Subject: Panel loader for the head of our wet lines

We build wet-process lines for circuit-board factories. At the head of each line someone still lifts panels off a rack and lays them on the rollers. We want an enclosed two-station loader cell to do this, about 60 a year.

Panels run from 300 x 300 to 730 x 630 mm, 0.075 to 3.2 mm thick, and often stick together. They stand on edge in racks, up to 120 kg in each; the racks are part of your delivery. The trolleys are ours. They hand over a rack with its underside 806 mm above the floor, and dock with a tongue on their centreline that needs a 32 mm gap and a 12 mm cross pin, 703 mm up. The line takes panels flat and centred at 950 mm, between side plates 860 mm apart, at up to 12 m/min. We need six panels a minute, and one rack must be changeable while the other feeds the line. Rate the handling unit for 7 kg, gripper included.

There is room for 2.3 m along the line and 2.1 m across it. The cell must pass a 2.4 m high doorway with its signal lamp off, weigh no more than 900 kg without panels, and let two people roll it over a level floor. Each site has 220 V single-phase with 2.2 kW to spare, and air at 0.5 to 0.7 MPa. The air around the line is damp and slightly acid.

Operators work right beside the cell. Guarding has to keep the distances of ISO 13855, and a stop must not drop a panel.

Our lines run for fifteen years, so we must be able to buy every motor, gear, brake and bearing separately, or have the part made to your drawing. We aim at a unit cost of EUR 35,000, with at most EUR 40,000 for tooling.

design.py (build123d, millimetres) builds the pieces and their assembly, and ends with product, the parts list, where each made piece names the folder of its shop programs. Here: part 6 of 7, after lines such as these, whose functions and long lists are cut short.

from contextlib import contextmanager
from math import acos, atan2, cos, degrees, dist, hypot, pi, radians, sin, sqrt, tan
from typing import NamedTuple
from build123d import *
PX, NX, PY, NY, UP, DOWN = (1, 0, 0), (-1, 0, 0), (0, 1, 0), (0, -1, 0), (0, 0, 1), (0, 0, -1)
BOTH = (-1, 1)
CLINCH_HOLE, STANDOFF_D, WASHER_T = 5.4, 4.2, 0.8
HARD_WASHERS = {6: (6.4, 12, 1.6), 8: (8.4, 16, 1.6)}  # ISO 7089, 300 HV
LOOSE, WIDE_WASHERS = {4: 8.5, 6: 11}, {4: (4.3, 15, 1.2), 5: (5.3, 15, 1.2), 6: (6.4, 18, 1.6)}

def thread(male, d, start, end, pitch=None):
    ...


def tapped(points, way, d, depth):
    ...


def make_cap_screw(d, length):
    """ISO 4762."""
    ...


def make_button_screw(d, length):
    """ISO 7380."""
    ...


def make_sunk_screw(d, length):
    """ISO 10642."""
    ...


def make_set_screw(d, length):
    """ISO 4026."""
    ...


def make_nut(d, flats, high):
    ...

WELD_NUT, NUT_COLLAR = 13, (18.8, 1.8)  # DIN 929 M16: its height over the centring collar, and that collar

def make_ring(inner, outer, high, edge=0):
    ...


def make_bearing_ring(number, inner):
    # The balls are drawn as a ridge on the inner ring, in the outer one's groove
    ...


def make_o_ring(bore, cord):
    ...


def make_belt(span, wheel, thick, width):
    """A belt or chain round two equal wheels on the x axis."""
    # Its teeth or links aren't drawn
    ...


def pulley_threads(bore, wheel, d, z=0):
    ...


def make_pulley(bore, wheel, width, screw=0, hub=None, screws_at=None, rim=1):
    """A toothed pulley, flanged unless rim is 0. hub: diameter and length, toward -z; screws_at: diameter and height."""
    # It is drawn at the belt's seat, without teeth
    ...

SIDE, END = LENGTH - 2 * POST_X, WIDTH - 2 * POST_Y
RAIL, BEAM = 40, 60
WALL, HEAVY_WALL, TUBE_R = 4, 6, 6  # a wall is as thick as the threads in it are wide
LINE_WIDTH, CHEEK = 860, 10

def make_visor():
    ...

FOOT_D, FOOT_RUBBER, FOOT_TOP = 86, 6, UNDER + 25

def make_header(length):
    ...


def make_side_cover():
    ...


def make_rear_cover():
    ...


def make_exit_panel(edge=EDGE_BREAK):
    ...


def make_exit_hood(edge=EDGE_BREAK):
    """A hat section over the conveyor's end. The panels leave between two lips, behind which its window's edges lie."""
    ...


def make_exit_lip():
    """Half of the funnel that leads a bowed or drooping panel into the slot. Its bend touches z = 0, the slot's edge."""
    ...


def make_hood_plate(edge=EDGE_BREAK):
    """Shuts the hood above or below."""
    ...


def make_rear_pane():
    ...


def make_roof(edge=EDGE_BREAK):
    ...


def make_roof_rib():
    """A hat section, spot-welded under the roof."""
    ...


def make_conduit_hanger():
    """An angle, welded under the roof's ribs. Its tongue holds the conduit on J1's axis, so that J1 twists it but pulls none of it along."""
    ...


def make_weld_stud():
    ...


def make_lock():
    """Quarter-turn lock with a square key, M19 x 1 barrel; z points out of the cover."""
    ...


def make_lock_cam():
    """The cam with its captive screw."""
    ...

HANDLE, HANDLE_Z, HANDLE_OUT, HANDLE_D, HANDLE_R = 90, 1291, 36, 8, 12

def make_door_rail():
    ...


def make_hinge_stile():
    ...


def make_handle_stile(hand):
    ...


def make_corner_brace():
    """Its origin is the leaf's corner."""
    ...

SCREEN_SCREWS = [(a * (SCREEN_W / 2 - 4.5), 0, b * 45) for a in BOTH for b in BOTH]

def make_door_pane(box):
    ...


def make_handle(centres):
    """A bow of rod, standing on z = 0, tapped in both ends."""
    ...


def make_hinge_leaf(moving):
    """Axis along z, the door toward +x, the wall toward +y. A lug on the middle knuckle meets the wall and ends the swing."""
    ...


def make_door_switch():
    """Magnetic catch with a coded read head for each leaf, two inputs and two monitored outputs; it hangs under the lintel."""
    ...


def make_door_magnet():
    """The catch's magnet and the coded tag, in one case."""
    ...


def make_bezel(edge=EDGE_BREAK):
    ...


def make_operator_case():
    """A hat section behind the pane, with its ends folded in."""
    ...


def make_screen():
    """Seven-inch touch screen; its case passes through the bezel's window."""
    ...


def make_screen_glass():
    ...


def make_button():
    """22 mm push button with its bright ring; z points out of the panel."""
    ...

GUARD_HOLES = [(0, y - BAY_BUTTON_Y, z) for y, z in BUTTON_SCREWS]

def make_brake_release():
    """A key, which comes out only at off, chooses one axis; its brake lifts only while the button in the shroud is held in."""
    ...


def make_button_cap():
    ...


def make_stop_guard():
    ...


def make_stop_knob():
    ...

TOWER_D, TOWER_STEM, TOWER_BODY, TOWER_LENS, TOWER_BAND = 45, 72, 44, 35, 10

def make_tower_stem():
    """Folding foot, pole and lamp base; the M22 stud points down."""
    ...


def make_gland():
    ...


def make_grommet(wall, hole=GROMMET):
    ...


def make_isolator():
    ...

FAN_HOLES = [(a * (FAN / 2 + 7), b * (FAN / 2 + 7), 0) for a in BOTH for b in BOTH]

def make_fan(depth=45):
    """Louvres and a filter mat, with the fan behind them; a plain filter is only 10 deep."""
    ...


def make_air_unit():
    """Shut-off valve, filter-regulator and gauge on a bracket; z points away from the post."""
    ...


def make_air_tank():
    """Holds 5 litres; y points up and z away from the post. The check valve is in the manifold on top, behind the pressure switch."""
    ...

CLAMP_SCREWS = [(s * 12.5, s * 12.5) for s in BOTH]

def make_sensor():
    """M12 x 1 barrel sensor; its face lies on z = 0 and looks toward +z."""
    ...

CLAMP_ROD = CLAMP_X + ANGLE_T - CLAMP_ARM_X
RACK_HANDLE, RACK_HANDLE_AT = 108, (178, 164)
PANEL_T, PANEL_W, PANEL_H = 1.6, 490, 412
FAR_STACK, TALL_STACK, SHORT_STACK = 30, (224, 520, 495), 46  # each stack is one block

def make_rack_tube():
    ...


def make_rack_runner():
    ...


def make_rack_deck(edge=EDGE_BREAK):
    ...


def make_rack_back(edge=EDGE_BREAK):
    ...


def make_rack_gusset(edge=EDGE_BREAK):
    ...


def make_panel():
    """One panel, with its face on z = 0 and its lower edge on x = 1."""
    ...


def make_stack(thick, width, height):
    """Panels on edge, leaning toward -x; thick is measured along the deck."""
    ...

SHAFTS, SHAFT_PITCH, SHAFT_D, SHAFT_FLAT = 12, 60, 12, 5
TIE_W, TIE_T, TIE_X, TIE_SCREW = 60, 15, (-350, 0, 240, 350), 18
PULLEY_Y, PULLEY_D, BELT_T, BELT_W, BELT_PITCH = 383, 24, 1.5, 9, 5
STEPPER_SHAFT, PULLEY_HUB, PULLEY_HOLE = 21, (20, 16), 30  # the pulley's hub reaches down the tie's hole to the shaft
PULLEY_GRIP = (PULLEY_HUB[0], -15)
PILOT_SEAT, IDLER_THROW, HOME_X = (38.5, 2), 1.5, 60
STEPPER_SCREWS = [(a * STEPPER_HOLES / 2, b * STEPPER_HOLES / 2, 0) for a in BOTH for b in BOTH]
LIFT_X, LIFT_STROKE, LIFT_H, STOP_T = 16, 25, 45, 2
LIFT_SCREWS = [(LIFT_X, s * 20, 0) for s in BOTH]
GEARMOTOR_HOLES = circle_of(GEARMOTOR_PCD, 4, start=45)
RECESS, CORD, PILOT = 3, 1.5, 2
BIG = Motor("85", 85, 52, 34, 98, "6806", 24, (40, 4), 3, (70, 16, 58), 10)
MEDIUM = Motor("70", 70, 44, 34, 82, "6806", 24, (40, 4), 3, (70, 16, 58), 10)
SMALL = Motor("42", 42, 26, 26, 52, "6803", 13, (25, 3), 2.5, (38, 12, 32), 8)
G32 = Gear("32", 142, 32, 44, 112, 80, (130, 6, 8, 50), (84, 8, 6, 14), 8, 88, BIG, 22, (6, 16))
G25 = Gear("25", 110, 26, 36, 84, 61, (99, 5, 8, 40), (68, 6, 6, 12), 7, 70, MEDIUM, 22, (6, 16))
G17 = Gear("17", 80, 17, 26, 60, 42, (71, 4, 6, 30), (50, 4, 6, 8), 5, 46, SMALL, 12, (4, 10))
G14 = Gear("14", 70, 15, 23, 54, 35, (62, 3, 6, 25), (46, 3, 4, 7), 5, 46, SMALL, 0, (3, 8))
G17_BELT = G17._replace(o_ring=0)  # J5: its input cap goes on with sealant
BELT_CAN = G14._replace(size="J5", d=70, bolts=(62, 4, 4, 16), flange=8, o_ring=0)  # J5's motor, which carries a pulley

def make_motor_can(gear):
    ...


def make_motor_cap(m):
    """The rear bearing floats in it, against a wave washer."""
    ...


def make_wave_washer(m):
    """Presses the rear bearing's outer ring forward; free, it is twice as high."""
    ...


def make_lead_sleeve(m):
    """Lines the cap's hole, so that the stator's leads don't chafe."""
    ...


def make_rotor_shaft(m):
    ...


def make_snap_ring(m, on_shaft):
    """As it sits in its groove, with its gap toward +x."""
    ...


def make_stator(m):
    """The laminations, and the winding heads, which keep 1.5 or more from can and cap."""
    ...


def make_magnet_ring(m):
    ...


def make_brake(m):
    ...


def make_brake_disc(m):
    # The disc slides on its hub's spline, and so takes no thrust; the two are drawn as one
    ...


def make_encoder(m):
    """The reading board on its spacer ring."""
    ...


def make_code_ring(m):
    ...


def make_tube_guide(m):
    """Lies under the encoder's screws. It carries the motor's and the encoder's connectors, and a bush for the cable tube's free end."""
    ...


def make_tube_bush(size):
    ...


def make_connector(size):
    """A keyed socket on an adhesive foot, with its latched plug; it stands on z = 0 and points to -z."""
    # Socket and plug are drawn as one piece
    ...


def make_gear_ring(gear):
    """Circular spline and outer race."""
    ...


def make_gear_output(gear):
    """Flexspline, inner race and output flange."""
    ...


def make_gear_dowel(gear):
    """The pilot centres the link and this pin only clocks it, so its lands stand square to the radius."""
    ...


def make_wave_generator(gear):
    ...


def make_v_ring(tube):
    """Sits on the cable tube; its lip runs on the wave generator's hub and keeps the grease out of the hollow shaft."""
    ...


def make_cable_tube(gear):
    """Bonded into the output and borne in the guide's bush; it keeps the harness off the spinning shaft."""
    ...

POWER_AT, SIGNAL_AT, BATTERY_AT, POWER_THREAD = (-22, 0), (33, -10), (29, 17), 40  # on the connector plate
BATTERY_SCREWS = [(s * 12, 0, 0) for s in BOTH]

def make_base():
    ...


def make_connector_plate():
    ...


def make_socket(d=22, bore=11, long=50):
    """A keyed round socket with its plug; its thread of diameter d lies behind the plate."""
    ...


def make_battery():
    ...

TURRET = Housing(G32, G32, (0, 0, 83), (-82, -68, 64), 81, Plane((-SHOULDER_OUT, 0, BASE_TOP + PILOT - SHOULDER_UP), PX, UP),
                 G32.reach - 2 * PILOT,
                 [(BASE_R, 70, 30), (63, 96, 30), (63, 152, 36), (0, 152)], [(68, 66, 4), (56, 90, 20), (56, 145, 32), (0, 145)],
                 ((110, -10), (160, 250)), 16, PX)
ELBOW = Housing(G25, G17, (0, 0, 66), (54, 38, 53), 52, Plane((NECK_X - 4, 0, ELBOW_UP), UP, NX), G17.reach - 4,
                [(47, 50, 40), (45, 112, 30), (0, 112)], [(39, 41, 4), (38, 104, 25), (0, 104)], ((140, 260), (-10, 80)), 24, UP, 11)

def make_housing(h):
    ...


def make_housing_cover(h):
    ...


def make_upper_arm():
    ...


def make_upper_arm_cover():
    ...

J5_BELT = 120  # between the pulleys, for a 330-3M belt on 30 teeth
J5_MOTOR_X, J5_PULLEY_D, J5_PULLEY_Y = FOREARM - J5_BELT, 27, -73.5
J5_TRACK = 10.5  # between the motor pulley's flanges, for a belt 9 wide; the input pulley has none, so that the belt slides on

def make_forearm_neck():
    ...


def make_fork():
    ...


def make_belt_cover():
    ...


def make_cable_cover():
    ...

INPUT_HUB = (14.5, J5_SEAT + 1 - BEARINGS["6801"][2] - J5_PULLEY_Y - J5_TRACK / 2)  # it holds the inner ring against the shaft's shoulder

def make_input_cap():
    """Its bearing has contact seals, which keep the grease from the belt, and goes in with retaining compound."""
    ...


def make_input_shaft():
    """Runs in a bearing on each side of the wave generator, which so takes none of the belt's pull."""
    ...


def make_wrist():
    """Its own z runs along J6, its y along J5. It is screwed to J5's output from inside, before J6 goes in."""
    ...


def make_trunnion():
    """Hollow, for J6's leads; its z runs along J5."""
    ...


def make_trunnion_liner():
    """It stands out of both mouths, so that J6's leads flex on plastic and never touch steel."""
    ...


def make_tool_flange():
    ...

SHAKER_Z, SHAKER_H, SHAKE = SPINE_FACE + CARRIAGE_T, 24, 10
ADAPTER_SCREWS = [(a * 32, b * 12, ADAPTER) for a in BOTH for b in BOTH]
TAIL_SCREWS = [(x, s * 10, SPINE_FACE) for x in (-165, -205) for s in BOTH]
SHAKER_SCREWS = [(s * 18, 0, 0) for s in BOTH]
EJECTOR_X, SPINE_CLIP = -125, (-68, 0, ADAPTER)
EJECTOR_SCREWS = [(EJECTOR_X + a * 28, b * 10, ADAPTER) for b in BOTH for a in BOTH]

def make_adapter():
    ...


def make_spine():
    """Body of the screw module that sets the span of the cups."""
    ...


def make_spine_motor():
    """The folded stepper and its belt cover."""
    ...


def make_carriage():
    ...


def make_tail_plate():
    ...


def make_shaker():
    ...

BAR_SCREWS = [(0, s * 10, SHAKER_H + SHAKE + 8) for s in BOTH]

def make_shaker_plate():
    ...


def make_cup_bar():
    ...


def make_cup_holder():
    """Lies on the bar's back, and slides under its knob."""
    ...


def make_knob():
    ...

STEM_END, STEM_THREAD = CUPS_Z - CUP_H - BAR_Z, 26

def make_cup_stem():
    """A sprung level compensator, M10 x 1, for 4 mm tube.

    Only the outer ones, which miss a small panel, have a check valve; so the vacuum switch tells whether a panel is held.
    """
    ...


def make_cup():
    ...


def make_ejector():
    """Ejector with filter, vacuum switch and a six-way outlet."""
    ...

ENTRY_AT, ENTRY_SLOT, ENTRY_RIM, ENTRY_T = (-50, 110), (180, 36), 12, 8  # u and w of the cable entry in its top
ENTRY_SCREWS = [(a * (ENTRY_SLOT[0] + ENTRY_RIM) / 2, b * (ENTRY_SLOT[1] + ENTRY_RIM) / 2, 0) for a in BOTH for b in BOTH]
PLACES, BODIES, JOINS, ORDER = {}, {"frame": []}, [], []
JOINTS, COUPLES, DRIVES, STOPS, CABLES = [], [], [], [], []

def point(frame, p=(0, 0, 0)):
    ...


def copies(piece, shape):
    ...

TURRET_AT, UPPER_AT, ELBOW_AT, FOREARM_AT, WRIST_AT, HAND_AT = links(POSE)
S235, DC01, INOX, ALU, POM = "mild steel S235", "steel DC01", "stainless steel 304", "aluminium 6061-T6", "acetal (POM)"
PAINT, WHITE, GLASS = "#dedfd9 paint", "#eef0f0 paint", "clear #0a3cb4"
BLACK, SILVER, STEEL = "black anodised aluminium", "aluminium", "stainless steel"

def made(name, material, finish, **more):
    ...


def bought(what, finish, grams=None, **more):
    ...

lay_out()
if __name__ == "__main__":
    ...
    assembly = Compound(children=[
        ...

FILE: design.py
        *copies("Tube guide large", make_tube_guide(BIG)),  # Tube guide large
        *copies("Tube bush large", make_tube_bush("large")),  # Tube bush large
        *copies("Motor connector large", make_connector("large")),  # Motor connector large
        *copies("Encoder connector", make_connector("encoder")),  # Encoder connector
        *copies("Shaft seal large", make_ring(BIG.shaft, *BIG.seal)),  # Shaft seal large
        *copies("O-ring 88", make_o_ring(88, CORD)),  # O-ring 88
        *copies("V-ring 22", make_v_ring(22)),  # V-ring 22
        *copies("J1 wave generator", make_wave_generator(G32)),  # J1 wave generator
        *copies("J1 gear output", make_gear_output(G32)),  # J1 gear output
        *copies("J1 gear ring", make_gear_ring(G32)),  # J1 gear ring
        *copies("Gear dowel 6", make_gear_dowel(G32)),  # Gear dowel 6
        *copies("Gear dowel 4", make_gear_dowel(G17)),  # Gear dowel 4
        *copies("Gear dowel 3", make_gear_dowel(G14)),  # Gear dowel 3
        *copies("Cable tube 32", make_cable_tube(G32)),  # Cable tube 32
        *copies("J2 wave generator", make_wave_generator(G32)),  # J2 wave generator
        *copies("J2 gear output", make_gear_output(G32)),  # J2 gear output
        *copies("J2 gear ring", make_gear_ring(G32)),  # J2 gear ring
        *copies("Turret cover", make_housing_cover(TURRET)),  # Turret cover
        *copies("Base", make_base()),  # Base
        *copies("Hard washer M8", make_ring(*HARD_WASHERS[8])),  # Hard washer M8
        *copies("Hard washer M6", make_ring(*HARD_WASHERS[6])),  # Hard washer M6
        *copies("Connector plate", make_connector_plate()),  # Connector plate
        *copies("Power socket", make_socket(POWER_THREAD, 20, 70)),  # Power socket
        *copies("Lock nut M40", make_nut(POWER_THREAD, 46, 5)),  # Lock nut M40
        *copies("Socket", make_socket()),  # Socket
        *copies("Battery", make_battery()),  # Battery
        *copies("Upper arm", make_upper_arm()),  # Upper arm
        *copies("Elbow", make_housing(ELBOW)),  # Elbow
        *copies("Motor can 25", make_motor_can(G25)),  # Motor can 25
        *copies("Stator 70", make_stator(MEDIUM)),  # Stator 70
        *copies("Magnet ring 70", make_magnet_ring(MEDIUM)),  # Magnet ring 70
        *copies("Motor cap 70", make_motor_cap(MEDIUM)),  # Motor cap 70
        *copies("O-ring 70", make_o_ring(70, CORD)),  # O-ring 70
        *copies("J3 wave generator", make_wave_generator(G25)),  # J3 wave generator
        *copies("J3 gear output", make_gear_output(G25)),  # J3 gear output
        *copies("J3 gear ring", make_gear_ring(G25)),  # J3 gear ring
        *copies("Cable tube 25", make_cable_tube(G25)),  # Cable tube 25
        *copies("Motor can 17", make_motor_can(G17)),  # Motor can 17
        *copies("Bearing 6803 outer", make_bearing_ring("6803", False)),  # Bearing 6803 outer
        *copies("Bearing 6803 inner", make_bearing_ring("6803", True)),  # Bearing 6803 inner
        *copies("Stator 42", make_stator(SMALL)),  # Stator 42
        *copies("Rotor shaft small", make_rotor_shaft(SMALL)),  # Rotor shaft small
        *copies("Magnet ring 42", make_magnet_ring(SMALL)),  # Magnet ring 42
        *copies("Motor cap 42", make_motor_cap(SMALL)),  # Motor cap 42
        *copies("Lead sleeve small", make_lead_sleeve(SMALL)),  # Lead sleeve small
        *copies("Wave washer small", make_wave_washer(SMALL)),  # Wave washer small
        *copies("Bore ring small", make_snap_ring(SMALL, False)),  # Bore ring small
        *copies("Shaft ring small", make_snap_ring(SMALL, True)),  # Shaft ring small
        *copies("Brake small", make_brake(SMALL)),  # Brake small
        *copies("Brake disc small", make_brake_disc(SMALL)),  # Brake disc small
        *copies("Encoder small", make_encoder(SMALL)),  # Encoder small
        *copies("Code ring small", make_code_ring(SMALL)),  # Code ring small
        *copies("Tube guide small", make_tube_guide(SMALL)),  # Tube guide small
        *copies("Tube bush small", make_tube_bush("small")),  # Tube bush small
        *copies("Motor connector small", make_connector("small")),  # Motor connector small
        *copies("Shaft seal small", make_ring(SMALL.shaft, *SMALL.seal)),  # Shaft seal small
        *copies("O-ring 46", make_o_ring(46, CORD)),  # O-ring 46
        *copies("V-ring 12", make_v_ring(12)),  # V-ring 12
        *copies("J4 wave generator", make_wave_generator(G17)),  # J4 wave generator
        *copies("J4 gear output", make_gear_output(G17)),  # J4 gear output
        *copies("J4 gear ring", make_gear_ring(G17)),  # J4 gear ring
        *copies("Cable tube 17", make_cable_tube(G17)),  # Cable tube 17
        *copies("Elbow cover", make_housing_cover(ELBOW)),  # Elbow cover
        *copies("Upper arm cover", make_upper_arm_cover()),  # Upper arm cover
        *copies("Forearm neck", make_forearm_neck()),  # Forearm neck
        *copies("Fork", make_fork()),  # Fork
        *copies("Wrist", make_wrist()),  # Wrist
        *copies("Bearing 6804 outer", make_bearing_ring("6804", False)),  # Bearing 6804 outer
        *copies("Bearing 6804 inner", make_bearing_ring("6804", True)),  # Bearing 6804 inner
        *copies("Trunnion", make_trunnion()),  # Trunnion
        *copies("Trunnion liner", make_trunnion_liner()),  # Trunnion liner
        *copies("J5 wave generator", make_wave_generator(G17_BELT)),  # J5 wave generator
        *copies("J5 gear output", make_gear_output(G17_BELT)),  # J5 gear output
        *copies("J5 gear ring", make_gear_ring(G17_BELT)),  # J5 gear ring
        *copies("Bearing MR126 outer", make_bearing_ring("MR126", False)),  # Bearing MR126 outer
        *copies("Bearing MR126 inner", make_bearing_ring("MR126", True)),  # Bearing MR126 inner
        *copies("Input shaft", make_input_shaft()),  # Input shaft
        *copies("Input cap", make_input_cap()),  # Input cap
        *copies("Bearing 6801 outer", make_bearing_ring("6801", False)),  # Bearing 6801 outer
        *copies("Bearing 6801 inner", make_bearing_ring("6801", True)),  # Bearing 6801 inner
        *copies("Motor can J5", make_motor_can(BELT_CAN)),  # Motor can J5
        *copies("Washer M4", make_ring(4.3, 9, WASHER_T)),  # Washer M4
        *copies("Wide washer M4", make_ring(*WIDE_WASHERS[4])),  # Wide washer M4
        *copies("Wide washer M5", make_ring(*WIDE_WASHERS[5])),  # Wide washer M5
        *copies("Wide washer M6", make_ring(*WIDE_WASHERS[6])),  # Wide washer M6
        *copies("Motor pulley", make_pulley(SMALL.shaft - 1, J5_PULLEY_D, J5_TRACK + 2, 3)),  # Motor pulley
        *copies("Set screw M3x5", make_set_screw(3, 5)),  # Set screw M3x5
        *copies("Input pulley", make_pulley(12, J5_PULLEY_D, J5_TRACK, 3, INPUT_HUB, rim=0)),  # Input pulley
        *copies("Wrist belt", make_belt(J5_BELT, J5_PULLEY_D, BELT_T, BELT_W)),  # Wrist belt
        *copies("Belt cover", make_belt_cover()),  # Belt cover
        *copies("Cable cover", make_cable_cover()),  # Cable cover
        *copies("Motor can 14", make_motor_can(G14)),  # Motor can 14
        *copies("Bore plug", make_ring(0, SMALL.hollow + 0.3, 4, 0.5)),  # Bore plug
        *copies("J6 wave generator", make_wave_generator(G14)),  # J6 wave generator
        *copies("J6 gear output", make_gear_output(G14)),  # J6 gear output
        *copies("J6 gear ring", make_gear_ring(G14)),  # J6 gear ring
        *copies("Tool flange", make_tool_flange()),  # Tool flange
        *copies("Dowel", make_ring(0, 5, 12, 0.5)),  # Dowel
        *copies("Adapter", make_adapter()),  # Adapter
        *copies("Spine", make_spine()),  # Spine
        *copies("Spine motor", make_spine_motor()),  # Spine motor
        *copies("Carriage", make_carriage()),  # Carriage
        *copies("Tail plate", make_tail_plate()),  # Tail plate
        *copies("Stack sensor", make_sensor()),  # Stack sensor
        *copies("Ejector", make_ejector()),  # Ejector
        *copies("Shaker", make_shaker()),  # Shaker
        *copies("Shaker plate", make_shaker_plate()),  # Shaker plate
        *copies("Cup bar", make_cup_bar()),  # Cup bar
        *copies("Cup holder", make_cup_holder()),  # Cup holder
        *copies("Knob", make_knob()),  # Knob
        *copies("Cup stem", make_cup_stem()),  # Cup stem
        *copies("Outer cup stem", make_cup_stem()),  # Outer cup stem
        *copies("Thin nut M10x1", make_nut(10, 16, 5)),  # Thin nut M10x1
        *copies("Cup", make_cup()),  # Cup
        *copies("Rack tube", make_rack_tube()),  # Rack tube
        *copies("Rack runner", make_rack_runner()),  # Rack runner
        *copies("Rack deck", make_rack_deck()),  # Rack deck
        *copies("Rack gusset", make_rack_gusset()),  # Rack gusset
        *copies("Rack back", make_rack_back()),  # Rack back
        *copies("Rack handle", make_handle(RACK_HANDLE)),  # Rack handle
        *copies("Tall stack", make_stack(*TALL_STACK)),  # Tall stack
        *copies("Short stack", make_stack(SHORT_STACK, PANEL_W, PANEL_H)),  # Short stack
        *copies("Thin stack", make_stack(FAR_STACK, PANEL_W, PANEL_H)),  # Thin stack
        *copies("Panel", make_panel()),  # Panel
        *copies("Side header", make_header(SIDE)),  # Side header
        *copies("End header", make_header(END)),  # End header
        *copies("Roof", make_roof()),  # Roof
        *copies("Roof rib", make_roof_rib()),  # Roof rib
        *copies("Conduit hanger", make_conduit_hanger()),  # Conduit hanger
        *copies("Tower stem", make_tower_stem()),  # Tower stem
        *copies("Green lens", make_ring(0, TOWER_D, TOWER_LENS)),  # Green lens
        *copies("Tower band", make_ring(0, TOWER_D + 1, TOWER_BAND, 0.5)),  # Tower band
        *copies("Amber lens", make_ring(0, TOWER_D, TOWER_LENS)),  # Amber lens
        *copies("Red lens", make_ring(0, TOWER_D, TOWER_LENS)),  # Red lens
        *copies("Visor", make_visor()),  # Visor
        *copies("Rear cover", make_rear_cover()),  # Rear cover
        *copies("Weld stud", make_weld_stud()),  # Weld stud
        *copies("Fan", make_fan()),  # Fan
        *copies("Isolator", make_isolator()),  # Isolator
        *copies("Gland", make_gland()),  # Gland
        *copies("Brake release", make_brake_release()),  # Brake release
        *copies("Exit panel", make_exit_panel()),  # Exit panel
        *copies("Exit hood", make_exit_hood()),  # Exit hood
        *copies("Hood plate", make_hood_plate()),  # Hood plate
        *copies("Exit lip", make_exit_lip()),  # Exit lip
        *copies("Rear pane", make_rear_pane()),  # Rear pane
        *copies("Hose grommet", make_grommet(WALL)),  # Hose grommet
        *copies("Air unit", make_air_unit()),  # Air unit
        *copies("Air tank", make_air_tank()),  # Air tank
        *copies("Side cover", make_side_cover()),  # Side cover
        *copies("Lock", make_lock()),  # Lock
        *copies("Lock nut M19", make_nut(19, 24, 4)),  # Lock nut M19
        *copies("Lock cam", make_lock_cam()),  # Lock cam
        *copies("Door switch", make_door_switch()),  # Door switch
        *copies("Hinge stile", make_hinge_stile()),  # Hinge stile
        *copies("Door pane", make_door_pane(False)),  # Door pane
        *copies("Right handle stile", make_handle_stile(1)),  # Right handle stile
        *copies("Door rail", make_door_rail()),  # Door rail
        *copies("Corner brace", make_corner_brace()),  # Corner brace
        *copies("Forming screw", make_sunk_screw(4, 25)),  # Forming screw
        *copies("Door magnet", make_door_magnet()),  # Door magnet
        *copies("Door handle", make_handle(HANDLE)),  # Door handle
        *copies("Hinge frame leaf", make_hinge_leaf(False)),  # Hinge frame leaf
        *copies("Hinge door leaf", make_hinge_leaf(True)),  # Hinge door leaf
        *copies("Operator pane", make_door_pane(True)),  # Operator pane
        *copies("Left handle stile", make_handle_stile(-1)),  # Left handle stile
        *copies("Bezel", make_bezel()),  # Bezel
        *copies("Screen", make_screen()),  # Screen
        *copies("Screen glass", make_screen_glass()),  # Screen glass
        *copies("Red cap", make_button_cap()),  # Red cap
        *copies("Amber cap", make_button_cap()),  # Amber cap
        *copies("White cap", make_button_cap()),  # White cap
        *copies("Stop guard", make_stop_guard()),  # Stop guard
        *copies("Stop body", make_button()),  # Stop body
        *copies("Stop knob", make_stop_knob()),  # Stop knob
        *copies("Operator case", make_operator_case()),  # Operator case
        *copies("Button screw M3x6", make_button_screw(3, 6)),  # Button screw M3x6
        *copies("Button screw M3x10", make_button_screw(3, 10)),  # Button screw M3x10
        *copies("Button screw M4x8", make_button_screw(4, 8)),  # Button screw M4x8
        *copies("Button screw M4x10", make_button_screw(4, 10)),  # Button screw M4x10
        *copies("Button screw M4x12", make_button_screw(4, 12)),  # Button screw M4x12
        *copies("Button screw M4x20", make_button_screw(4, 20)),  # Button screw M4x20
        *copies("Button screw M4x30", make_button_screw(4, 30)),  # Button screw M4x30
        *copies("Button screw M5x8", make_button_screw(5, 8)),  # Button screw M5x8
        *copies("Button screw M5x10", make_button_screw(5, 10)),  # Button screw M5x10
        *copies("Button screw M5x12", make_button_screw(5, 12)),  # Button screw M5x12
        *copies("Button screw M5x16", make_button_screw(5, 16)),  # Button screw M5x16
        *copies("Button screw M5x20", make_button_screw(5, 20)),  # Button screw M5x20
        *copies("Button screw M6x10", make_button_screw(6, 10)),  # Button screw M6x10
        *copies("Button screw M6x12", make_button_screw(6, 12)),  # Button screw M6x12
        *copies("Button screw M6x16", make_button_screw(6, 16)),  # Button screw M6x16
        *copies("Button screw M8x12", make_button_screw(8, 12)),  # Button screw M8x12
        *copies("Cap screw M2.5x12", make_cap_screw(2.5, 12)),  # Cap screw M2.5x12
        *copies("Cap screw M2.5x5", make_cap_screw(2.5, 5)),  # Cap screw M2.5x5
        *copies("Cap screw M2.5x25", make_cap_screw(2.5, 25)),  # Cap screw M2.5x25
        *copies("Cap screw M2.5x30", make_cap_screw(2.5, 30)),  # Cap screw M2.5x30
        *copies("Cap screw M3x6", make_cap_screw(3, 6)),  # Cap screw M3x6
        *copies("Cap screw M3x10", make_cap_screw(3, 10)),  # Cap screw M3x10
        *copies("Cap screw M3x14", make_cap_screw(3, 14)),  # Cap screw M3x14
        *copies("Cap screw M3x16", make_cap_screw(3, 16)),  # Cap screw M3x16
        *copies("Cap screw M3x25", make_cap_screw(3, 25)),  # Cap screw M3x25
        *copies("Cap screw M3x35", make_cap_screw(3, 35)),  # Cap screw M3x35
        *copies("Cap screw M4x12", make_cap_screw(4, 12)),  # Cap screw M4x12
        *copies("Cap screw M4x14", make_cap_screw(4, 14)),  # Cap screw M4x14
        *copies("Cap screw M4x16", make_cap_screw(4, 16)),  # Cap screw M4x16
        *copies("Cap screw M4x20", make_cap_screw(4, 20)),  # Cap screw M4x20
        *copies("Cap screw M4x25", make_cap_screw(4, 25)),  # Cap screw M4x25
        *copies("Cap screw M4x30", make_cap_screw(4, 30)),  # Cap screw M4x30
        *copies("Cap screw M4x60", make_cap_screw(4, 60)),  # Cap screw M4x60
        *copies("Cap screw M4x80", make_cap_screw(4, 80)),  # Cap screw M4x80
        *copies("Cap screw M5x16", make_cap_screw(5, 16)),  # Cap screw M5x16
        *copies("Cap screw M5x25", make_cap_screw(5, 25)),  # Cap screw M5x25
        *copies("Cap screw M5x40", make_cap_screw(5, 40)),  # Cap screw M5x40
        *copies("Cap screw M5x50", make_cap_screw(5, 50)),  # Cap screw M5x50
        *copies("Cap screw M6x20", make_cap_screw(6, 20)),  # Cap screw M6x20
        *copies("Cap screw M6x25", make_cap_screw(6, 25)),  # Cap screw M6x25
        *copies("Cap screw M6x50", make_cap_screw(6, 50)),  # Cap screw M6x50
        *copies("Cap screw M8x25", make_cap_screw(8, 25)),  # Cap screw M8x25
        *copies("Cap screw M10x80", make_cap_screw(10, 80)),  # Cap screw M10x80
        *copies("Cap screw M10x90", make_cap_screw(10, 90)),  # Cap screw M10x90
        *copies("Cap screw M12x35", make_cap_screw(12, 35)),  # Cap screw M12x35
        *copies("Sunk screw M4x12", make_sunk_screw(4, 12)),  # Sunk screw M4x12
        *copies("Sunk screw M5x14", make_sunk_screw(5, 14)),  # Sunk screw M5x14
    ])

    product = {
        "name": "Two-station board loader with six-axis arm",
        "yearly": 60,
        "pieces": {
            "Near bay post": made("Near bay post", S235, PAINT),
            "Far bay post": made("Far bay post", S235, PAINT),
            "Near rear post": made("Near rear post", S235, PAINT),
            "Far rear post": made("Far rear post", S235, PAINT),
            "Side kick rail": made("Side kick rail", S235, PAINT),
            "Side lintel": made("Side lintel", S235, PAINT),
            "Side top rail": made("Side top rail", S235, PAINT),
            "Near side post": made("Near side post", S235, PAINT),
            "Side waist rail": made("Side waist rail", S235, PAINT),
            "Cover stop": made("Cover stop", S235, PAINT),
            "Far side post": made("Far side post", S235, PAINT),
            "Bay lintel": made("Bay lintel", S235, PAINT),
            "End top rail": made("End top rail", S235, PAINT),
            "Bay post": made("Bay post", S235, PAINT),
            "Station beam": made("Station beam", S235, PAINT),
            "Beam sleeve": made("Beam sleeve", S235, PAINT),
            "Sill": made("Sill", S235, PAINT),
            "Bay kick rail": made("Bay kick rail", S235, PAINT),
            "Visor frame": made("Visor frame", S235, PAINT),
            "Latch plate": made("Latch plate", S235, PAINT),
            "Station bearer": made("Station bearer", S235, PAINT),
            "Bay filler": made("Bay filler", S235, PAINT),
            "Rear kick rail": made("Rear kick rail", S235, PAINT),
            "Rear waist rail": made("Rear waist rail", S235, PAINT),
            "Transom": made("Transom", S235, PAINT),
            "Rear lintel": made("Rear lintel", S235, PAINT),
            "Cross member": made("Cross member", S235, PAINT),
            "Line leg": made("Line leg", S235, PAINT),
            "Line bearer": made("Line bearer", S235, PAINT),
            "Bearer sleeve": made("Bearer sleeve", S235, PAINT),
            "Front floor": made("Front floor", S235, PAINT),
            "Guide lug": made("Guide lug", S235, PAINT),
            "Rear floor": made("Rear floor", S235, PAINT),
            "Foot plate": made("Foot plate", S235, PAINT),
            "Weld nut M16": bought("weld nut DIN 929 M16", "steel", 29,
                                   threads=[thread(False, 16, (0, 0, -NUT_COLLAR[1]), (0, 0, WELD_NUT - NUT_COLLAR[1]))]),
            "Foot pad": made("Foot pad", S235, PAINT),
            "Spare pad": made("Spare pad", S235, PAINT),
            "Foot": bought("levelling foot M16, pad 85", "chrome", 520, threads=[thread(True, 16, (0, 0, 40), (0, 0, FOOT_TOP))]),
            "Foot rubber": bought("levelling foot M16, pad 85", "#e8892c plastic", 35),
            "Caster fork": bought("low heavy-duty swivel caster 65 mm, 500 kg, plate 90 x 90", "black paint", 760),
            "Caster wheel": bought("low heavy-duty swivel caster 65 mm, 500 kg, plate 90 x 90", "black plastic", 110),
            "Pedestal foot": made("Pedestal foot", S235, PAINT),
            "Pedestal column": made("Pedestal column", S235, PAINT),
            "Pedestal top": made("Pedestal top", S235, PAINT),
            "Base dowel": bought("ISO2338 8x20", "steel"),
            "Base diamond pin": bought("diamond locating pin 8 x 20, hardened and ground", "steel", 6.3),
            "Nut M10": bought("ISO4032 M10", "zinc steel"),
            "Packer": made("Packer", S235, PAINT),
            "Conduit clip": bought("conduit clip 20 mm on M5 stud", "steel", 15, threads=[thread(True, 5, (0, 0, 0), (0, 0, -6))]),
            "Cable lug": bought("ring cable lug M5 for the earth wire", "brass", 2),
            "Earth tag M2.5": bought("ring terminal M2.5 for the earth wire", "brass", 0.2),
            "Earth tag M3": bought("ring terminal M3 for the earth wire", "brass", 0.2),
            "Bay cover": made("Bay cover", DC01, PAINT),
            "Shim": bought("slotted shim 14 x 14 for M4, 1.5 thick or to suit", STEEL, 1.7),
            "Backplate shim": bought("pack of slotted shims 24 x 24 for M6, 4 thick or to suit", STEEL, 14),
            "Grommet": bought("rubber grommet for a 14 mm hole", "#c8c8c4 rubber", 1, material="rubber"),
            "Button": bought("push button 22 mm, 24 V 2 A", "chrome", 45, threads=[thread(True, 22, (0, 0, 0), (0, 0, -22), 1)]),
            "Green cap": bought("push button 22 mm, 24 V 2 A", "#12a377 plastic", 2),
            "Legend": bought("legend holder 22 mm", "#26243a plastic", 2),
            "Label": bought("blank legend insert", "white plastic", 1),
            "Lock nut M22": bought("lock nut M22 x 1", "zinc steel", 8, threads=[thread(False, 22, (0, 0, 0), (0, 0, 5), 1)]),
            "Black cap": bought("push button 22 mm, 24 V 2 A", "#15152a plastic", 2),
            "Contact guard": bought("rear cover for two 22 mm push buttons", "black plastic", 40, threads=tapped(GUARD_HOLES, PX, 3, 9)),
            "Rating plate": made("Rating plate", "aluminium 5052-H32", "#6c6f6b paint"),
            "Light curtain": bought("slim safety light curtain 24 V 2 W, 14 mm resolution, 930 high, sender or receiver", SILVER, 340),
            "Backplate": made("Backplate", "galvanised steel DX51D", "zinc steel"),
            "Clinch nut": bought("CLINCH M4", "zinc steel"),
            "Standoff": bought("STANDOFF M3x10", "zinc steel"),
            "Duct": bought("wiring duct 40 x 60", "#8f9498 plastic", 480),
            "Servo driver": bought("AC servo driver 220 V 750 W, 5.5 A, 17 A peak, with brake output and safe torque off",
                                   "#2c2e33 plastic", 900),
            "Motion controller": bought("six-axis motion controller 24 V 30 W", "#8d939a plastic", 1500),
            "Mains filter": bought("mains filter 250 V 16 A", "#b9bcc0 plastic", 420),
            "Stepper driver": bought("stepper driver 24 V 4 A", "#1f2226 plastic", 220),
            "Speed controller": bought("motor speed controller 220 V 120 W", "#c8c8c0 plastic", 350),

            "Harness block": bought("breakout terminal block for six servo axes, 250 V 20 A", "#3f7d4c plastic", 240),
            "Valve island": bought("valve island 24 V, nine 5/2 valves, 7 bar", "#d8d8d4 plastic", 1100),
            "Dump valve": bought("monitored two-channel safety exhaust valve with soft start, 24 V, 7 bar", "#f0d020 plastic", 480),
            "Vacuum valve": bought("bistable 3/2 air valve 24 V, 7 bar", "#d8d8d4 plastic", 300),
            "DIN rail": bought("DIN rail 35 x 7.5 x 400", "zinc steel", 140),
            "Breaker": bought("circuit breaker C16, 250 V, two poles, with DIN rail clip", "#eeeeea plastic", 220),
            "Contactor": bought("contactor 250 V 18 A, four poles and mirror contact, coil 24 V, with DIN rail clip", "#55595e plastic", 360),
            "Safety relay": bought("configurable safety relay 24 V, 16 inputs, with muting and DIN rail clip", "#f0d020 plastic", 190),
            "Motion monitor": bought("safe position and speed monitor for six axes, 24 V 5 W, with DIN rail clip", "#f0d020 plastic", 280),
            "Power supply": bought("power supply 220 V to 24 V 10 A 240 W, with DIN rail clip", "#b4b8bc plastic", 950),
            "Terminal strip": bought("terminal strip 250 V 24 A, 28 ways with earth, with DIN rail clip", "#8f9498 plastic", 260),
            "PLC": bought("PLC 24 V 15 W, 40 in and out, with DIN rail clip", "#3a3d42 plastic", 600),
            "Nut M5": bought("ISO4032 M5", "zinc steel"),
            "Field board": made("Field board", "FR4", "green plastic"),
            "Cabinet shell": made("Cabinet shell", DC01, PAINT),
            "Cabinet end": made("Cabinet end", DC01, PAINT),
            "Cabinet lid": made("Cabinet lid", DC01, PAINT),
            "Filter": bought("louvre with filter mat, for a 125 mm opening", "#d0d0cc plastic", 130, threads=tapped(FAN_HOLES, UP, 4, 9)),
            "Round entry": bought("rubber cable entry grommet for a 44 mm hole", "black rubber", 4, material="rubber"),
            "Cable entry": bought("split cable entry frame 180 x 36", "black plastic", 70, threads=tapped(ENTRY_SCREWS, UP, 4, ENTRY_T)),
            "Idle cheek": made("Idle cheek", ALU, SILVER),
            "Stop tie": made("Stop tie", ALU, SILVER),
            "Belt tie": made("Belt tie", ALU, SILVER),
            "Sensor tie": made("Sensor tie", ALU, SILVER),
            "Stepper": bought("stepper motor NEMA 23, 24 V 2.8 A, 1.2 N m", "black paint", 620,
                              threads=tapped(STEPPER_SCREWS, DOWN, 4, 10)),
            "Stepper shaft": bought("stepper motor NEMA 23, 24 V 2.8 A, 1.2 N m", "steel", 24),
            "Centring pulley": bought("toothed pulley 5M, 16 teeth, bore 8, with hub", "aluminium", 24,
                                      threads=pulley_threads(8, PULLEY_HUB[0], 4, PULLEY_GRIP[1])),
            "Set screw M4x6": bought("ISO4026 M4x6", "blackened steel"),
            "Idler stud": bought("idler pulley 24 mm on eccentric M6 stud", "steel", 16,
                                 threads=[thread(True, 6, (IDLER_THROW, 0, -12), (IDLER_THROW, 0, -TIE_T - 7))]),
            "Idler": bought("idler pulley 24 mm on eccentric M6 stud", "aluminium", 13),
            "Nut M6": bought("ISO4032 M6", "zinc steel"),
            "Centring belt": bought("toothed belt 1610-5M-9", "black rubber", 50, material="rubber"),
            "Photo switch": bought("photoelectric switch M12, 24 V", "chrome", 25, threads=[thread(True, 12, (0, 0, 0), (0, 0, -42), 1)]),
            "Thin nut M12x1": bought("ISO4035 M12x1", "chrome"),
            "Double sheet sensor": bought("ultrasonic double sheet sensor head M12, 24 V", "chrome", 25,
                                          threads=[thread(True, 12, (0, 0, 0), (0, 0, -42), 1)]),
            "Home sensor": bought("inductive sensor M12, 24 V, 4 mm on all metals (factor 1)", "chrome", 25,
                                  threads=[thread(True, 12, (0, 0, 0), (0, 0, -42), 1)]),
            "Guide rod": bought("ground linear shaft 16 x 860, tapped M6", "chrome", 1350,
                                threads=[t for s in BOTH for t in tapped([(0, 0, s * LINE_WIDTH / 2)], (0, 0, -s), 6, 16)]),
            "Collar": bought("clamp collar 16 mm", "blackened steel", 45),
            "Slider": made("Slider", ALU, SILVER),
            "Linear bush": bought("linear ball bush LM16UU", "steel", 70),
            "Comb": made("Comb", POM, "white plastic"),
            "Belt clip": made("Belt clip", "PA12", "#e4e4e0 plastic"),
            "Nut M4": bought("ISO4032 M4", "zinc steel"),
            "Lift cylinder": bought("guided air cylinder, bore 16, stroke 25", SILVER, 210,
                                    threads=tapped([(0, y, 0) for _, y, _ in LIFT_SCREWS], UP, 5, 12)),
            "Lift plate": bought("guided air cylinder, bore 16, stroke 25", "steel", 80,
                                 threads=tapped([(-2, y, LIFT_H + 8) for _, y, _ in LIFT_SCREWS], DOWN, 5, 8)),
            "Panel stop": made("Panel stop", INOX, STEEL),
            "Bearing 6001 outer": bought("BEARING 6001", "steel"),
            "Bearing 6001 inner": bought("BEARING 6001", "steel"),
            "Line shaft": made("Line shaft", INOX, STEEL),
            "Line wheel": made("Line wheel", "HDPE", "#e8e4d4 plastic"),
            "Bearing collar": bought("clamp collar 12 mm with bearing face", "blackened steel", 24),
            "Drive cheek": made("Drive cheek", ALU, SILVER),
            "Gearmotor": bought("gear motor 220 V 90 W, 100 rpm, motor and gearhead sold singly, standard ball bearings", "#50565c paint", 3400,
                                threads=tapped(GEARMOTOR_HOLES, DOWN, 5, 14)),
            "Gearmotor shaft": bought("gear motor 220 V 90 W, 100 rpm, motor and gearhead sold singly, standard ball bearings", "steel", 60),
            "Sprocket": bought("double sprocket 04C, 17 teeth, bore 12", "blackened steel", 120,
                               threads=[thread(False, 4, (13, 0, 6), (SHAFT_D / 2, 0, 6))]),
            "Motor chain": bought("roller chain 04C, 46 links", "steel", 44),
            "Chain": bought("roller chain 04C, 36 links", "steel", 35),
            "Chain guard": made("Chain guard", DC01, PAINT),
            "Sensor bridge": made("Sensor bridge", S235, PAINT),
            "Entry bracket": made("Entry bracket", S235, PAINT),
            "Roller axle": made("Roller axle", "stainless steel 303", STEEL),
            "Roller": made("Roller", POM, "white plastic"),
            "Roller bed": made("Roller bed", S235, PAINT),
            "Clamp bar": made("Clamp bar", ALU, SILVER),
            "Rack stop": made("Rack stop", ALU, SILVER),
            "Buffer": bought("urethane buffer 18 mm on M6 stud", "#d9a028 plastic", 10, threads=[thread(True, 6, (0, 0, 0), (0, 0, -10))]),
            "Clamp cylinder": bought("swing clamp air cylinder, bore 20, 90 degrees", SILVER, 230,
                                     threads=tapped([(u, v, 0) for u, v in CLAMP_SCREWS], DOWN, 5, 12)),
            "Clamp rod": bought("swing clamp air cylinder, bore 20, 90 degrees", "chrome", 70,
                                threads=tapped([(0, 0, CLAMP_ROD - 0.5)], DOWN, 6, 16)),
            "Clamp arm": made("Clamp arm", ALU, BLACK),
            "Latch fork": made("Latch fork", ALU, SILVER),
            "Latch cylinder": bought("compact air cylinder, bore 25, stroke 40, with reed switch", SILVER, 260),
            "Latch pin": bought("compact air cylinder, bore 25, stroke 40, with reed switch", "chrome", 110),
            "Reed switch": bought("compact air cylinder, bore 25, stroke 40, with reed switch", "#a02838 plastic", 8),
            "Guide": made("Guide", INOX, STEEL),
            "Turret": made("Turret", "aluminium A356", WHITE),
            "Motor can 32": made("Motor can 32", ALU, "aluminium"),
            "Bearing 6806 outer": bought("thin-section ball bearing 6806, 30 x 42 x 7", "steel", 15),
            "Bearing 6806 inner": bought("thin-section ball bearing 6806, 30 x 42 x 7", "steel", 11),
            "Stator 85": bought("frameless servo motor 85 mm, 220 V 750 W 2.4 N m, 3000 rpm, 5000 at most", "copper", 480),
            "Rotor shaft large": made("Rotor shaft large", "steel C45", "steel"),
            "Magnet ring 85": bought("frameless servo motor 85 mm, 220 V 750 W 2.4 N m, 3000 rpm, 5000 at most", "blackened steel", 130),
            "Motor cap 85": made("Motor cap 85", ALU, "aluminium"),
            "Lead sleeve large": bought("insulating sleeve, braided glass, large", "white plastic", 0.15),
            "Wave washer large": bought("wave spring washer for a 42 mm bearing, 3 high free, 1.5 fitted", "blackened steel", 0.6),
            "Bore ring large": bought("retaining ring (circlip) BR42 for a bore", "blackened steel", 3.2, material="spring steel", flexible=True),
            "Shaft ring large": bought("retaining ring (circlip) WR30 for a shaft", "blackened steel", 2.5, material="spring steel", flexible=True),
            "Brake large": bought("spring-applied brake 24 V, 2.5 N m", "blackened steel", 300),
            "Brake disc large": bought("spring-applied brake 24 V, 2.5 N m", "steel", 42),
            "Encoder large": bought("hollow absolute encoder, 20 bit multi-turn, 5 V, large", "green plastic", 30),
            "Code ring large": bought("hollow absolute encoder, 20 bit multi-turn, 5 V, large", "steel", 25),
            "Tube guide large": made("Tube guide large", ALU, "aluminium"),
            "Tube bush large": bought("plain polymer bush 22 x 25 x 3", "#d8d0a0 plastic", 0.4),
            "Motor connector large": bought("keyed motor connector, six poles, 250 V 20 A, socket and plug", "black plastic", 7),
            "Encoder connector": bought("keyed encoder connector, six poles, 30 V 1 A, socket and plug", "white plastic", 1),
            "Shaft seal large": bought("shaft seal for grease 30 x 40 x 4", "black rubber", 4, material="rubber NBR"),
            "O-ring 88": bought("ORING 88x1.5", "black rubber"),
            "V-ring 22": bought("V-ring seal V-22A", "black rubber", 1, material="rubber NBR"),
            "J1 wave generator": bought("strain wave reducer size 32, 100:1, crossed roller output, J1", "steel", 310),
            "J1 gear output": bought("strain wave reducer size 32, 100:1, crossed roller output, J1", "steel", 1240,
                                     threads=tapped(G32.out_holes(G32.high), DOWN, G32.out[1], G32.out[3])),
            "J1 gear ring": bought("strain wave reducer size 32, 100:1, crossed roller output, J1", "steel", 1550),
            "Gear dowel 6": bought("diamond locating pin 6 x 16, hardened and ground", "steel", 2.7),
            "Gear dowel 4": bought("diamond locating pin 4 x 10, hardened and ground", "steel", 0.7),
            "Gear dowel 3": bought("diamond locating pin 3 x 8, hardened and ground", "steel", 0.3),
            "Cable tube 32": made("Cable tube 32", INOX, STEEL),
            "J2 wave generator": bought("strain wave reducer size 32, 120:1, crossed roller output, J2", "steel", 310),
            "J2 gear output": bought("strain wave reducer size 32, 120:1, crossed roller output, J2", "steel", 1240,
                                     threads=tapped(G32.out_holes(G32.high), DOWN, G32.out[1], G32.out[3])),
            "J2 gear ring": bought("strain wave reducer size 32, 120:1, crossed roller output, J2", "steel", 1550),
            "Turret cover": made("Turret cover", "PA12", WHITE),
            "Base": made("Base", "aluminium A356", WHITE),
            "Hard washer M8": bought("ISO7089 M8 300 HV", "blackened steel"),
            "Hard washer M6": bought("ISO7089 M6 300 HV", "blackened steel"),
            "Connector plate": made("Connector plate", ALU, BLACK),
            "Power socket": bought("keyed round connector M40 with plug, 32 poles, 250 V 20 A", "blackened steel", 290,
                                   threads=[thread(True, POWER_THREAD, (0, 0, 0), (0, 0, -10), 1.5)]),
            "Lock nut M40": bought("lock nut M40 x 1.5", "zinc steel", 22, threads=[thread(False, POWER_THREAD, (0, 0, 0), (0, 0, 5), 1.5)]),
            "Socket": bought("keyed round signal connector M22 with plug, 26 poles, 60 V 3 A", "blackened steel", 70,
                             threads=[thread(True, 22, (0, 0, 0), (0, 0, -10), 1)]),
            "Battery": bought("encoder backup battery 3.6 V in holder, with fuse and diode", "black plastic", 30,
                              threads=tapped(BATTERY_SCREWS, DOWN, 3, 8)),
            "Upper arm": made("Upper arm", "aluminium A356", WHITE),
            "Elbow": made("Elbow", "aluminium A356", WHITE),
            "Motor can 25": made("Motor can 25", ALU, "aluminium"),
            "Stator 70": bought("frameless servo motor 70 mm, 220 V 400 W 1.27 N m, 3000 rpm, 5000 at most", "copper", 330),
            "Magnet ring 70": bought("frameless servo motor 70 mm, 220 V 400 W 1.27 N m, 3000 rpm, 5000 at most", "blackened steel", 90),
            "Motor cap 70": made("Motor cap 70", ALU, "aluminium"),
            "O-ring 70": bought("ORING 70x1.5", "black rubber"),
            "J3 wave generator": bought("strain wave reducer size 25, 100:1, crossed roller output, J3", "steel", 145),
            "J3 gear output": bought("strain wave reducer size 25, 100:1, crossed roller output, J3", "steel", 580,
                                     threads=tapped(G25.out_holes(G25.high), DOWN, G25.out[1], G25.out[3])),
            "J3 gear ring": bought("strain wave reducer size 25, 100:1, crossed roller output, J3", "steel", 725),
            "Cable tube 25": made("Cable tube 25", INOX, STEEL),
            "Motor can 17": made("Motor can 17", ALU, "aluminium"),
            "Bearing 6803 outer": bought("BEARING 6803", "steel"),
            "Bearing 6803 inner": bought("BEARING 6803", "steel"),
            "Stator 42": bought("frameless servo motor 42 mm, 220 V 100 W 0.32 N m, 3000 rpm, 5000 at most", "copper", 105),
            "Rotor shaft small": made("Rotor shaft small", "steel C45", "steel"),
            "Magnet ring 42": bought("frameless servo motor 42 mm, 220 V 100 W 0.32 N m, 3000 rpm, 5000 at most", "blackened steel", 25),
            "Motor cap 42": made("Motor cap 42", ALU, "aluminium"),
            "Lead sleeve small": bought("insulating sleeve, braided glass, small", "white plastic", 0.07),
            "Wave washer small": bought("wave spring washer for a 26 mm bearing, 3 high free, 1.5 fitted", "blackened steel", 0.35),
            "Bore ring small": bought("retaining ring (circlip) BR26 for a bore", "blackened steel", 1.2, material="spring steel", flexible=True),
            "Shaft ring small": bought("retaining ring (circlip) WR17 for a shaft", "blackened steel", 0.8, material="spring steel", flexible=True),
            "Brake small": bought("spring-applied brake 24 V, 0.35 N m", "blackened steel", 65),
            "Brake disc small": bought("spring-applied brake 24 V, 0.35 N m", "steel", 9),
            "Encoder small": bought("hollow absolute encoder, 20 bit multi-turn, 5 V, small", "green plastic", 6),
            "Code ring small": bought("hollow absolute encoder, 20 bit multi-turn, 5 V, small", "steel", 5),
            "Tube guide small": made("Tube guide small", ALU, "aluminium"),
            "Tube bush small": bought("plain polymer bush 12 x 14 x 3", "#d8d0a0 plastic", 0.15),
            "Motor connector small": bought("keyed motor connector, six poles, 250 V 5 A, socket and plug", "black plastic", 1.5),
            "Shaft seal small": bought("shaft seal for grease 17 x 25 x 3", "black rubber", 1.5, material="rubber NBR"),
            "O-ring 46": bought("ORING 46x1.5", "black rubber"),
            "V-ring 12": bought("V-ring seal V-12A", "black rubber", 0.5, material="rubber NBR"),
            "J4 wave generator": bought("strain wave reducer size 17, 80:1, crossed roller output, J4", "steel", 62),
            "J4 gear output": bought("strain wave reducer size 17, 80:1, crossed roller output, J4", "steel", 248,
                                     threads=tapped(G17.out_holes(G17.high), DOWN, G17.out[1], G17.out[3])),
            "J4 gear ring": bought("strain wave reducer size 17, 80:1, crossed roller output, J4", "steel", 310),
            "Cable tube 17": made("Cable tube 17", INOX, STEEL),
            "Elbow cover": made("Elbow cover", "PA12", WHITE),
            "Upper arm cover": made("Upper arm cover", "PA12", WHITE),
            "Forearm neck": made("Forearm neck", ALU, WHITE),
            "Fork": made("Fork", "aluminium A356", WHITE),
            "Wrist": made("Wrist", ALU, WHITE),
            "Bearing 6804 outer": bought("BEARING 6804", "steel"),
            "Bearing 6804 inner": bought("BEARING 6804", "steel"),
            "Trunnion": made("Trunnion", "steel C45", "steel"),
            "Trunnion liner": bought("flanged nylon cable bush 11 x 12 x 23", "white plastic", 0.6),
            "J5 wave generator": bought("strain wave reducer size 17, 80:1, crossed roller output, J5", "steel", 62),
            "J5 gear output": bought("strain wave reducer size 17, 80:1, crossed roller output, J5", "steel", 248,
                                     threads=tapped(G17.out_holes(G17.high), DOWN, G17.out[1], G17.out[3])),
            "J5 gear ring": bought("strain wave reducer size 17, 80:1, crossed roller output, J5", "steel", 310),
            "Bearing MR126 outer": bought("sealed miniature ball bearing MR126, 6 x 12 x 4", "steel", 1.1),
            "Bearing MR126 inner": bought("sealed miniature ball bearing MR126, 6 x 12 x 4", "steel", 0.6),
            "Input shaft": made("Input shaft", "steel C45", "steel"),
            "Input cap": made("Input cap", ALU, "aluminium"),
            "Bearing 6801 outer": bought("BEARING 6801", "steel"),
            "Bearing 6801 inner": bought("BEARING 6801", "steel"),
            "Motor can J5": made("Motor can J5", ALU, "aluminium"),
            "Washer M4": bought("ISO7089 M4", STEEL),
            "Wide washer M4": bought("wide washer DIN 522, 4.3 x 15 x 1.2", STEEL, 1.5),
            "Wide washer M5": bought("wide washer ISO 7093, 5.3 x 15 x 1.2", STEEL, 1.5),
            "Wide washer M6": bought("wide washer ISO 7093, 6.4 x 18 x 1.6", STEEL, 2.8),
            "Motor pulley": bought("toothed pulley 3M, 30 teeth, bore 16", "aluminium", 13, threads=pulley_threads(16, J5_PULLEY_D, 3)),
            "Set screw M3x5": bought("ISO4026 M3x5", "blackened steel"),
            "Input pulley": bought("toothed pulley 3M, 30 teeth, bore 12, with hub", "aluminium", 14,
                                   threads=pulley_threads(12, J5_PULLEY_D, 3)),
            "Wrist belt": bought("toothed belt 330-3M-9", "black rubber", 8, material="rubber"),
            "Belt cover": made("Belt cover", "PA12", WHITE),
            "Cable cover": made("Cable cover", "PA12", WHITE),
            "Motor can 14": made("Motor can 14", ALU, "aluminium"),
            "Bore plug": bought("ribbed rubber plug for a 13 mm bore", "black rubber", 1, material="rubber NBR"),
            "J6 wave generator": bought("strain wave reducer size 14, 50:1, crossed roller output, J6", "steel", 44),
            "J6 gear output": bought("strain wave reducer size 14, 50:1, crossed roller output, J6", "steel", 176,
                                     threads=tapped(G14.out_holes(G14.high), DOWN, G14.out[1], G14.out[3])),
            "J6 gear ring": bought("strain wave reducer size 14, 50:1, crossed roller output, J6", "steel", 220),
            "Tool flange": made("Tool flange", "steel C45", "blackened steel"),
            "Dowel": bought("ISO2338 5x12", "steel"),
            "Adapter": made("Adapter", ALU, SILVER),
            "Spine": bought("ball screw linear actuator 40 mm, 240 stroke, with 24 V stepper motor and home switch", SILVER, 820,
                threads=tapped(ADAPTER_SCREWS, UP, 4, 10) + tapped(EJECTOR_SCREWS, UP, 3, 8) + tapped([SPINE_CLIP], UP, 5, 9)
                            + tapped(TAIL_SCREWS, DOWN, 4, 10)),
            "Spine motor": bought("ball screw linear actuator 40 mm, 240 stroke, with 24 V stepper motor and home switch", "black plastic",
                                  280),
            "Carriage": bought("ball screw linear actuator 40 mm, 240 stroke, with 24 V stepper motor and home switch", SILVER, 110,
                               threads=tapped([(x, y, SHAKER_Z) for x, y, _ in SHAKER_SCREWS], DOWN, 4, 10)),
            "Tail plate": made("Tail plate", ALU, SILVER),
            "Stack sensor": bought("ultrasonic distance sensor M12, 24 V, 20 to 400 mm", "chrome", 25,
                                   threads=[thread(True, 12, (0, 0, 0), (0, 0, -42), 1)]),
            "Ejector": bought("vacuum ejector, 30 l/min of air, with filter and 24 V vacuum switch", "white plastic", 55),
            "Shaker": bought("guided air cylinder, bore 16, stroke 10", SILVER, 85),
            "Shaker plate": bought("guided air cylinder, bore 16, stroke 10", "steel", 40, threads=tapped(BAR_SCREWS, DOWN, 4, 8)),
            "Cup bar": made("Cup bar", ALU, BLACK),
            "Cup holder": made("Cup holder", ALU, BLACK),
            "Knob": bought("T-knob with M5 x 15 stud", "black plastic", 7, threads=[thread(True, 5, (0, 0, 0), (0, 0, -15))]),
            "Cup stem": bought("sprung suction cup stem M10 x 1, 10 stroke", "chrome", 20,
                               threads=[thread(True, 10, (0, 0, STEM_THREAD), (0, 0, -14), 1)]),
            "Outer cup stem": bought("sprung suction cup stem M10 x 1, 10 stroke, with check valve", "chrome", 20,
                                     threads=[thread(True, 10, (0, 0, STEM_THREAD), (0, 0, -14), 1)]),
            "Thin nut M10x1": bought("ISO4035 M10x1", "blackened steel"),
            "Cup": bought("bellows suction cup 20 mm, antistatic", "#e6e6dc rubber", 2, material="silicone"),
            "Rack tube": made("Rack tube", INOX, STEEL),
            "Rack runner": made("Rack runner", INOX, STEEL),
            "Rack deck": made("Rack deck", INOX, STEEL),
            "Rack gusset": made("Rack gusset", INOX, STEEL),
            "Rack back": made("Rack back", INOX, STEEL),
            "Rack handle": made("Rack handle", INOX, "black paint"),
            "Tall stack": bought("tall stack of circuit-board panels", "#d9dc9a plastic", 102000, prop=True),
            "Short stack": bought("short stack of circuit-board panels", "#d9dc9a plastic", 16800, prop=True),
            "Thin stack": bought("thin stack of circuit-board panels", "#d9dc9a plastic", 11000, prop=True),
            "Panel": bought("circuit-board panel 490 x 412 x 1.6", "#d9dc9a plastic", 600, prop=True),
            "Side header": made("Side header", DC01, PAINT),
            "End header": made("End header", DC01, PAINT),
            "Roof": made("Roof", DC01, PAINT),
            "Roof rib": made("Roof rib", DC01, PAINT),
            "Conduit hanger": made("Conduit hanger", S235, PAINT),
            "Tower stem": bought("signal tower 24 V 3 W, three tiers", "#e6e6e6 plastic", 170,
                                 threads=[thread(True, 22, (0, 0, 0), (0, 0, -14), 1)]),
            "Green lens": bought("signal tower 24 V 3 W, three tiers", "#22d888 plastic", 35),
            "Tower band": bought("signal tower 24 V 3 W, three tiers", "#e6e6e6 plastic", 10),
            "Amber lens": bought("signal tower 24 V 3 W, three tiers", "#e07d1c plastic", 35),
            "Red lens": bought("signal tower 24 V 3 W, three tiers", "#d0121e plastic", 35),
            "Visor": made("Visor", "acrylic", GLASS),
            "Rear cover": made("Rear cover", DC01, PAINT),
            "Weld stud": bought("weld stud ISO 13918 PT M5 x 12", "copper", 2, threads=[thread(True, 5, (0, 0, 1), (0, 0, 12))]),
            "Fan": bought("filter fan 24 V 5 W", "#d0d0cc plastic", 420, threads=tapped(FAN_HOLES, UP, 4, 9)),
            "Isolator": bought("lockable main switch 250 V 20 A, two poles", "#d02a20 plastic", 130,
                               threads=[thread(True, 22, (0, 0, 0), (0, 0, -14), 1)]),
            "Gland": bought("cable gland M22 for 12 mm cable", "black plastic", 14, threads=[thread(True, 22, (0, 0, 0), (0, 0, -10), 1)]),
            "Brake release": bought("control box 24 V 2 A with a key-operated six-way selector and a shrouded hold-to-run button",
                                    "#55595e plastic", 260),
            "Exit panel": made("Exit panel", DC01, PAINT),
            "Exit hood": made("Exit hood", DC01, PAINT),
            "Hood plate": made("Hood plate", DC01, PAINT),
            "Exit lip": made("Exit lip", INOX, STEEL),
            "Rear pane": made("Rear pane", "acrylic", GLASS),
            "Hose grommet": bought("rubber grommet for a 14 mm hole in 4 mm", "#c8c8c4 rubber", 1, material="rubber"),
            "Air unit": bought("air service unit G1/4, 10 bar: shut-off valve, filter, regulator, gauge", "#b8bcc0 paint", 620),
            "Air tank": bought("air tank 5 l, 10 bar, with manifold, check valve and 24 V pressure switch", "#b8bcc0 paint", 3000),
            "Side cover": made("Side cover", DC01, PAINT),
            "Lock": bought("quarter-turn cam lock, square key, grip 40", "chrome", 45,
                           threads=[thread(True, 19, (0, 0, 0), (0, 0, -24), 1), thread(False, 5, (0, 0, -RAIL), (0, 0, 10 - RAIL))]),
            "Lock nut M19": bought("lock nut M19 x 1", "zinc steel", 7, threads=[thread(False, 19, (0, 0, 0), (0, 0, 4), 1)]),
            "Lock cam": bought("cam 45 mm with captive M5 screw", "zinc steel", 22,
                               threads=[thread(True, 5, (0, 0, -RAIL), (0, 0, 8 - RAIL))]),
            "Door switch": bought("magnetic door catch with two coded safety read heads, 24 V, two channels, with inputs for wiring in series",
                                  "black plastic", 60),
            "Hinge stile": made("Hinge stile", "aluminium 6063-T6", SILVER),
            "Door pane": made("Door pane", "acrylic", GLASS),
            "Right handle stile": made("Right handle stile", "aluminium 6063-T6", SILVER),
            "Door rail": made("Door rail", "aluminium 6063-T6", SILVER),
            "Corner brace": made("Corner brace", INOX, STEEL),
            "Forming screw": bought("countersunk thread-forming screw DIN 7500 M4 x 25", "zinc steel", 2,
                                    threads=[thread(True, 4, (0, 0, -3), (0, 0, -25), -0.7)]),
            "Door magnet": bought("coded actuator with holding magnet, 24 x 14 x 3", "black plastic", 4),
            "Door handle": made("Door handle", INOX, "chrome"),
            "Hinge frame leaf": bought("butt hinge 50 x 40 with stop lug", "#2a2a2e paint", 32),
            "Hinge door leaf": bought("butt hinge 50 x 40 with stop lug", "#2a2a2e paint", 28),
            "Operator pane": made("Operator pane", "acrylic", GLASS),
            "Left handle stile": made("Left handle stile", "aluminium 6063-T6", SILVER),
            "Bezel": made("Bezel", ALU, PAINT),
            "Screen": bought("7 inch touch screen 24 V 8 W", "#4a4c58 plastic", 520, threads=tapped(SCREEN_SCREWS, NY, 3, 5)),
            "Screen glass": bought("7 inch touch screen 24 V 8 W", "#8aa3b4 plastic", 40),
            "Red cap": bought("push button 22 mm, 24 V 2 A", "#d8153f plastic", 2),
            "Amber cap": bought("push button 22 mm, 24 V 2 A", "#f2a71b plastic", 2),
            "White cap": bought("push button 22 mm, 24 V 2 A", "#eef0f4 plastic", 2),
            "Stop guard": bought("emergency stop guard 60 mm", "#f4e23c plastic", 14),
            "Stop body": bought("emergency stop button 22 mm, two NC contacts 24 V", "#f4e23c plastic", 50,
                                threads=[thread(True, 22, (0, 0, 0), (0, 0, -22), 1)]),
            "Stop knob": bought("emergency stop button 22 mm, two NC contacts 24 V", "#f04a32 plastic", 12),
            "Operator case": made("Operator case", DC01, PAINT),
            "Button screw M3x6": bought("ISO7380 M3x6", STEEL),
            "Button screw M3x10": bought("ISO7380 M3x10", STEEL),
            "Button screw M4x8": bought("ISO7380 M4x8", STEEL),
            "Button screw M4x10": bought("ISO7380 M4x10", STEEL),
            "Button screw M4x12": bought("ISO7380 M4x12", STEEL),
            "Button screw M4x20": bought("ISO7380 M4x20", STEEL),
            "Button screw M4x30": bought("ISO7380 M4x30", STEEL),
            "Button screw M5x8": bought("ISO7380 M5x8", STEEL),
            "Button screw M5x10": bought("ISO7380 M5x10", STEEL),
            "Button screw M5x12": bought("ISO7380 M5x12", STEEL),
            "Button screw M5x16": bought("ISO7380 M5x16", STEEL),
            "Button screw M5x20": bought("ISO7380 M5x20", STEEL),
            "Button screw M6x10": bought("ISO7380 M6x10", STEEL),
            "Button screw M6x12": bought("ISO7380 M6x12", STEEL),
            "Button screw M6x16": bought("ISO7380 M6x16", STEEL),
            "Button screw M8x12": bought("ISO7380 M8x12", STEEL),
            "Cap screw M2.5x12": bought("ISO4762 M2.5x12", STEEL),
            "Cap screw M2.5x5": bought("ISO4762 M2.5x5", STEEL),
            "Cap screw M2.5x25": bought("ISO4762 M2.5x25", STEEL),
            "Cap screw M2.5x30": bought("ISO4762 M2.5x30", STEEL),
            "Cap screw M3x6": bought("ISO4762 M3x6", STEEL),
            "Cap screw M3x10": bought("ISO4762 M3x10 12.9", "blackened steel"),
            "Cap screw M3x14": bought("ISO4762 M3x14", STEEL),
            "Cap screw M3x16": bought("ISO4762 M3x16", STEEL),
            "Cap screw M3x25": bought("ISO4762 M3x25 12.9", "blackened steel"),
            "Cap screw M3x35": bought("ISO4762 M3x35", STEEL),
            "Cap screw M4x12": bought("ISO4762 M4x12 12.9", "blackened steel"),
            "Cap screw M4x14": bought("ISO4762 M4x14 12.9", "blackened steel"),
            "Cap screw M4x16": bought("ISO4762 M4x16", STEEL),
            "Cap screw M4x20": bought("ISO4762 M4x20", STEEL),
            "Cap screw M4x25": bought("ISO4762 M4x25", STEEL),
            "Cap screw M4x30": bought("ISO4762 M4x30 12.9", "blackened steel"),
            "Cap screw M4x60": bought("ISO4762 M4x60", STEEL),
            "Cap screw M4x80": bought("ISO4762 M4x80", STEEL),
            "Cap screw M5x16": bought("ISO4762 M5x16", STEEL),
            "Cap screw M5x25": bought("ISO4762 M5x25", STEEL),
            "Cap screw M5x40": bought("ISO4762 M5x40 12.9", "blackened steel"),
            "Cap screw M5x50": bought("ISO4762 M5x50", STEEL),
            "Cap screw M6x20": bought("ISO4762 M6x20", STEEL),
            "Cap screw M6x25": bought("ISO4762 M6x25 12.9", "blackened steel"),
            "Cap screw M6x50": bought("ISO4762 M6x50 12.9", "blackened steel"),
            "Cap screw M8x25": bought("ISO4762 M8x25 12.9", "blackened steel"),
            "Cap screw M10x80": bought("ISO4762 M10x80", STEEL),
            "Cap screw M10x90": bought("ISO4762 M10x90", STEEL),
            "Cap screw M12x35": bought("ISO4762 M12x35", STEEL),
            "Sunk screw M4x12": bought("ISO10642 M4x12", STEEL),
            "Sunk screw M5x14": bought("ISO10642 M5x14", STEEL),
        },
        "bodies": BODIES,
        "joins": JOINS,
        "joints": JOINTS,
        "stops": STOPS,
        "couples": COUPLES,
        "drives": DRIVES,
        "tools": [{"on": "Tool flange-1", "at": point(HAND_AT), "payload_kg": 7}],
